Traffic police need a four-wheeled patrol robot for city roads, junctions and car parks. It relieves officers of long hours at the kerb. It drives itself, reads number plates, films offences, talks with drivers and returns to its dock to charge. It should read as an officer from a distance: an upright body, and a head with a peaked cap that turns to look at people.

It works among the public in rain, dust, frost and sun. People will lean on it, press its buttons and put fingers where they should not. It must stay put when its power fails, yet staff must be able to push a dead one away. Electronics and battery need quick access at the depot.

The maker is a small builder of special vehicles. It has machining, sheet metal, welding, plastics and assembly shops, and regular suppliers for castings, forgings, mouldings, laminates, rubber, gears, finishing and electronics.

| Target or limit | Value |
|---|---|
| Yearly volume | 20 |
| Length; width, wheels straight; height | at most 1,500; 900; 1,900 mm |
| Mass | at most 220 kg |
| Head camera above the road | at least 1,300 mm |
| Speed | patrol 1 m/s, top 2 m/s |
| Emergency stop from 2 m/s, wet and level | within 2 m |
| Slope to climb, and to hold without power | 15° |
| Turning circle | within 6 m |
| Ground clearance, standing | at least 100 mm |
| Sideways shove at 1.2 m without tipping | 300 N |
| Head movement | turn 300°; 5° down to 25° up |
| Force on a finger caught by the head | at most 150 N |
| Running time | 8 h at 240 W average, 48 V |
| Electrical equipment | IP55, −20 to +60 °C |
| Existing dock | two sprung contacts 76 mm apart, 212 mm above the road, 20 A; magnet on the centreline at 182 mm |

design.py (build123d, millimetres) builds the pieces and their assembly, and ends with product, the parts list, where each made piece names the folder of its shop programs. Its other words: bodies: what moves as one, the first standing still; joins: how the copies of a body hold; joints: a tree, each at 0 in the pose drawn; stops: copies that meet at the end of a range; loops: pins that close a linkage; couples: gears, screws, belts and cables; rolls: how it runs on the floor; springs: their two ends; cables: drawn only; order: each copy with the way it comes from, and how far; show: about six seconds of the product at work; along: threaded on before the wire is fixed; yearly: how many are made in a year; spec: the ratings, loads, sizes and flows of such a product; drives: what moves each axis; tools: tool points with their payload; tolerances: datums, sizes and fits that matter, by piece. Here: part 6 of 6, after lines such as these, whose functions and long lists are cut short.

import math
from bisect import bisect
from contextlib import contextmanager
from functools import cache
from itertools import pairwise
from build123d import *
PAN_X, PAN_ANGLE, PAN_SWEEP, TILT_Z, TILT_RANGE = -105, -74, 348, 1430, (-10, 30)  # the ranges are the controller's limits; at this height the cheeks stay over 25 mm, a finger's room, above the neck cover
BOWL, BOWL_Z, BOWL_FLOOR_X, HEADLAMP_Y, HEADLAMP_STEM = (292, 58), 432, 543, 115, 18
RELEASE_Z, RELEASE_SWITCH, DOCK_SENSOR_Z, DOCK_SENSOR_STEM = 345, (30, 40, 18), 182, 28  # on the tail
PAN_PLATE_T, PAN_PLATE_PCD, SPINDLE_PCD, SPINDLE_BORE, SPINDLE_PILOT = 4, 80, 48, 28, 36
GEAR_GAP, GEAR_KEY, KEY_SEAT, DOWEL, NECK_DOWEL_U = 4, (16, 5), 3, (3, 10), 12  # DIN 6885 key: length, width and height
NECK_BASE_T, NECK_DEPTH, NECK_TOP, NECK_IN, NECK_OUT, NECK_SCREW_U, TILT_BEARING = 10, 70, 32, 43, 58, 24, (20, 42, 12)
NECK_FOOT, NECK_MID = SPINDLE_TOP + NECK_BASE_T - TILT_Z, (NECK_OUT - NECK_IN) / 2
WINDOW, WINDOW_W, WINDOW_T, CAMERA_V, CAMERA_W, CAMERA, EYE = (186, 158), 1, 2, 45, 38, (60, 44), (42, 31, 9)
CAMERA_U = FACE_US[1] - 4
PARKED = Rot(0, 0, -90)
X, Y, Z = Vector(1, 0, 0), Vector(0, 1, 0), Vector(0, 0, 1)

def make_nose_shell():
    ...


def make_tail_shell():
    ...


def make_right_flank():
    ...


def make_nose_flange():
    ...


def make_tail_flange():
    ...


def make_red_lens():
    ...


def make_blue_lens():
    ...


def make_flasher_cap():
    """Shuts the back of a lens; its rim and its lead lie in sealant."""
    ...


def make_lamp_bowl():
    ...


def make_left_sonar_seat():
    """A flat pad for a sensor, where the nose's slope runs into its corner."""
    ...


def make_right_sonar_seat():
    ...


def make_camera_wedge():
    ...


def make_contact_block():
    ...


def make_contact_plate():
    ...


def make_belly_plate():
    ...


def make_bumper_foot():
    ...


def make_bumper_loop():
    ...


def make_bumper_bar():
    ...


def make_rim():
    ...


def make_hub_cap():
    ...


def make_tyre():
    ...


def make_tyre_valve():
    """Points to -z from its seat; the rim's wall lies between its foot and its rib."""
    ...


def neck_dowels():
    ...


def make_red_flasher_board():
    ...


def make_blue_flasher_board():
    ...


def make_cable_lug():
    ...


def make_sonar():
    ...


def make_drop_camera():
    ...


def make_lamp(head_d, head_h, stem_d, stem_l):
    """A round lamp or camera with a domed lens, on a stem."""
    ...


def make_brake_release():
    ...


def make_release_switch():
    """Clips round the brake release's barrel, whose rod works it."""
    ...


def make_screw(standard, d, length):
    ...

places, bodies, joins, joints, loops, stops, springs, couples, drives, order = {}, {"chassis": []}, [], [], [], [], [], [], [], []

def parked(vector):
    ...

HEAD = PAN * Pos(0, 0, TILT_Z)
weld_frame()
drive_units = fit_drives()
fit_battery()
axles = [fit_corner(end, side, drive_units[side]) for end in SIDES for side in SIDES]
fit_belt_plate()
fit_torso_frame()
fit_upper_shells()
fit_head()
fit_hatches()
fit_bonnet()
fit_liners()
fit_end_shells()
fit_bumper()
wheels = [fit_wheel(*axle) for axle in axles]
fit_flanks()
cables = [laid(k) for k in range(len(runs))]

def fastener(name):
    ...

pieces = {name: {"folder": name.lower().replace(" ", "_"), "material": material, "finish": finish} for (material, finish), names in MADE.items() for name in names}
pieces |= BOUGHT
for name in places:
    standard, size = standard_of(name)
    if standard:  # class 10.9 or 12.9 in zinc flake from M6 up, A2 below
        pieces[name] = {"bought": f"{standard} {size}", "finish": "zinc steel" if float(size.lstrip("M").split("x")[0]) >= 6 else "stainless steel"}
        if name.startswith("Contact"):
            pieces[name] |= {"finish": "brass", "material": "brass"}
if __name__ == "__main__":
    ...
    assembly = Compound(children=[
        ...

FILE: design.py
        *[PARKED * place * make_sonar() for place in places["Ultrasonic sensor"]],  # Ultrasonic sensor
        *[PARKED * place * make_red_lens() for place in places["Red lens"]],  # Red lens
        *[PARKED * place * make_red_flasher_board() for place in places["Red flasher board"]],  # Red flasher board
        *[PARKED * place * fastener("Tapping screw 2.9x9.5") for place in places["Tapping screw 2.9x9.5"]],  # Tapping screw 2.9x9.5
        *[PARKED * place * make_flasher_cap() for place in places["Flasher cap"]],  # Flasher cap
        *[PARKED * place * make_blue_lens() for place in places["Blue lens"]],  # Blue lens
        *[PARKED * place * make_blue_flasher_board() for place in places["Blue flasher board"]],  # Blue flasher board
        PARKED * places["Right flank"][0] * make_right_flank(),  # Right flank-1
        PARKED * places["Nose shell"][0] * make_nose_shell(),  # Nose shell-1
        PARKED * places["Nose flange"][0] * make_nose_flange(),  # Nose flange-1
        PARKED * places["Left sonar seat"][0] * make_left_sonar_seat(),  # Left sonar seat-1
        PARKED * places["Right sonar seat"][0] * make_right_sonar_seat(),  # Right sonar seat-1
        PARKED * places["Lamp bowl"][0] * make_lamp_bowl(),  # Lamp bowl-1
        *[PARKED * place * make_lamp(50, 18, 10, HEADLAMP_STEM) for place in places["Headlamp"]],  # Headlamp
        PARKED * places["Camera wedge"][0] * make_camera_wedge(),  # Camera wedge-1
        PARKED * places["Drop camera"][0] * make_drop_camera(),  # Drop camera-1
        *[PARKED * place * fastener("Button screw M5x12, nylon patch") for place in places["Button screw M5x12, nylon patch"]],  # Button screw M5x12, nylon patch
        PARKED * places["Tail shell"][0] * make_tail_shell(),  # Tail shell-1
        PARKED * places["Tail flange"][0] * make_tail_flange(),  # Tail flange-1
        PARKED * places["Brake release"][0] * make_brake_release(),  # Brake release-1
        PARKED * places["Release switch"][0] * make_release_switch(),  # Release switch-1
        PARKED * places["Contact block"][0] * make_contact_block(),  # Contact block-1
        PARKED * places["Dock sensor"][0] * make_lamp(16, 2, 10, DOCK_SENSOR_STEM),  # Dock sensor-1
        *[PARKED * place * make_contact_plate() for place in places["Contact plate"]],  # Contact plate
        *[PARKED * place * fastener("Contact screw M5x30") for place in places["Contact screw M5x30"]],  # Contact screw M5x30
        *[PARKED * place * fastener("Contact nut M5") for place in places["Contact nut M5"]],  # Contact nut M5
        *[PARKED * place * make_cable_lug() for place in places["Cable lug"]],  # Cable lug
        *[PARKED * place * fastener("Button screw M5x25, nylon patch") for place in places["Button screw M5x25, nylon patch"]],  # Button screw M5x25, nylon patch
        PARKED * places["Belly plate"][0] * make_belly_plate(),  # Belly plate-1
        PARKED * places["Bumper foot"][0] * make_bumper_foot(),  # Bumper foot-1
        PARKED * places["Bumper loop"][0] * make_bumper_loop(),  # Bumper loop-1
        *[PARKED * place * make_bumper_bar() for place in places["Bumper bar"]],  # Bumper bar
        *[PARKED * place * make_rim() for place in places["Rim"]],  # Rim
        *[PARKED * place * make_tyre_valve() for place in places["Tyre valve"]],  # Tyre valve
        *[PARKED * place * make_tyre() for place in places["Tyre"]],  # Tyre
        *[PARKED * place * make_screw("DIN6921", 10, 25) for place in places["Wheel bolt M10x25"]],  # Wheel bolt M10x25
        *[PARKED * place * make_hub_cap() for place in places["Hub cap"]],  # Hub cap
    ])


def dowelled(datums, spots):
    return {"general": "ISO 2768-mK", "datums": datums, "features": [{"at": spot, "size": "H7", "position": 0.02} for spot in spots]}


tolerances = {
    "Neck base": dowelled([[0, NECK_IN, 0], [SPINDLE_PILOT / 2, 0, NECK_BASE_T / 2]], [[*spot, NECK_BASE_T / 2] for spot in neck_dowels()]),
    **dict.fromkeys(("Neck side", "Neck motor side"), dowelled([[0, NECK_FOOT, NECK_MID], [0, NECK_FOOT / 2, 0]], [[-NECK_DOWEL_U, NECK_FOOT + DOWEL[0], NECK_MID]])),
    "together": [["Pan housing", "Pan motor plate"], ["Knuckle", "Steering arm"]],  # screwed up, reamed through both, and kept as pairs
}

product = {
    "name": "Outdoor traffic patrol robot", "yearly": 20, "pieces": pieces, "bodies": bodies, "joins": joins, "joints": joints, "loops": loops, "stops": stops,
    "couples": couples, "springs": springs, "drives": drives, "order": order, "tolerances": tolerances,
    # 48 V, 60 A: battery (woken by the key switch), fuse box, contactor, three servo drivers; these feed the two drive motors with their encoders, and the steering servo.
    # The brake chopper lies on the drivers' side of the contactor. From 60 V it puts up to 1090 W into its resistor, against 625 W in a stop from 2 m/s, so a cold or full pack need take none.
    # The resistor's thermal switch drops the contactor, so a chopper that fails shorted is taken off the battery.
    # Charging, 20 A: contacts, charge relay, blocking diode, 30 A fuse, battery. The relay's coil is fed from the contacts, so the dock's own voltage closes it, also on a flat pack; under 0 C that voltage warms the cells first.
    # Off the dock the diode and the open relay each keep the contacts dead. The controller board can only hold the relay off, which it does before it leaves and while the dock sensor finds no dock.
    # 24 V, 10 A: converter on a 10 A fuse in the fuse box. Branch fuses: 5 A both computers; 4 A safety relay, contactor and brakes; 2 A pan and tilt motors (0.7 A each), their encoders and the slip ring.
    # The stop button or the pulled brake release opens the safety relay, which drops the contactor, the drivers' safe-torque-off inputs, the brakes' feed and the pan and tilt motors until both are back and the reset button is pressed.
    # 12 V, 10 A: converter on a 5 A fuse in the fuse box. Branch fuses: 5 A amplifier, router and Ethernet switch (which feeds the head cameras); 2 A lidar interface; 1 A ear lamps, through the slip ring.
    # The controller board (flashers, lamps, fans, ultrasonic sensors, call button) has a 5 A fuse of its own.
    # CAN: main computer to controller board, the three servo drivers and the battery, and from its second port to the pan and tilt motors.
    # The body cameras and microphones have data and supply from the image computer, drop camera and inertial unit from the main computer, and the satellite antenna from the inertial unit.
    # The rear brakes alone stop the robot: from a patrol speed of 1 m/s in 0.4 m dry and 0.5 wet, from the top speed of 2 m/s in 1.2 and 1.6. The lidar's protective field is 2 m long.
    "cables": cables,
    "rolls": {"along": parked(X), "wheels": wheels},
    "tools": [{"on": "Head camera-1", "at": parked((HEAD * Pos(CAMERA_U, CAMERA_V, CAMERA_W)).position), "payload_kg": 0}],
    "show": [{"move": {"roll": 600, "pan": -PAN_ANGLE}, "seconds": 2}, {"move": {"steering": 30, "pan": 140, "tilt": 25}, "seconds": 1.5}, {"light": True, "seconds": 0.5},
             {"move": {"steering": -30, "pan": -60, "tilt": -10}, "seconds": 2}, {"move": {"roll": 0, "steering": 0, "pan": 0, "tilt": 0}, "seconds": 1.5}],
    # IP55 is what the cased units, the cased boards and their plugs bear; the shells shed rain and splash, and the cooling air is filtered
    "spec": {"grams": 180000, "volts": 48, "watts": 240, "run_hours": 8, "ip": 55, "celsius": [-20, 60], "hot": {"Battery-1": 25}},
}
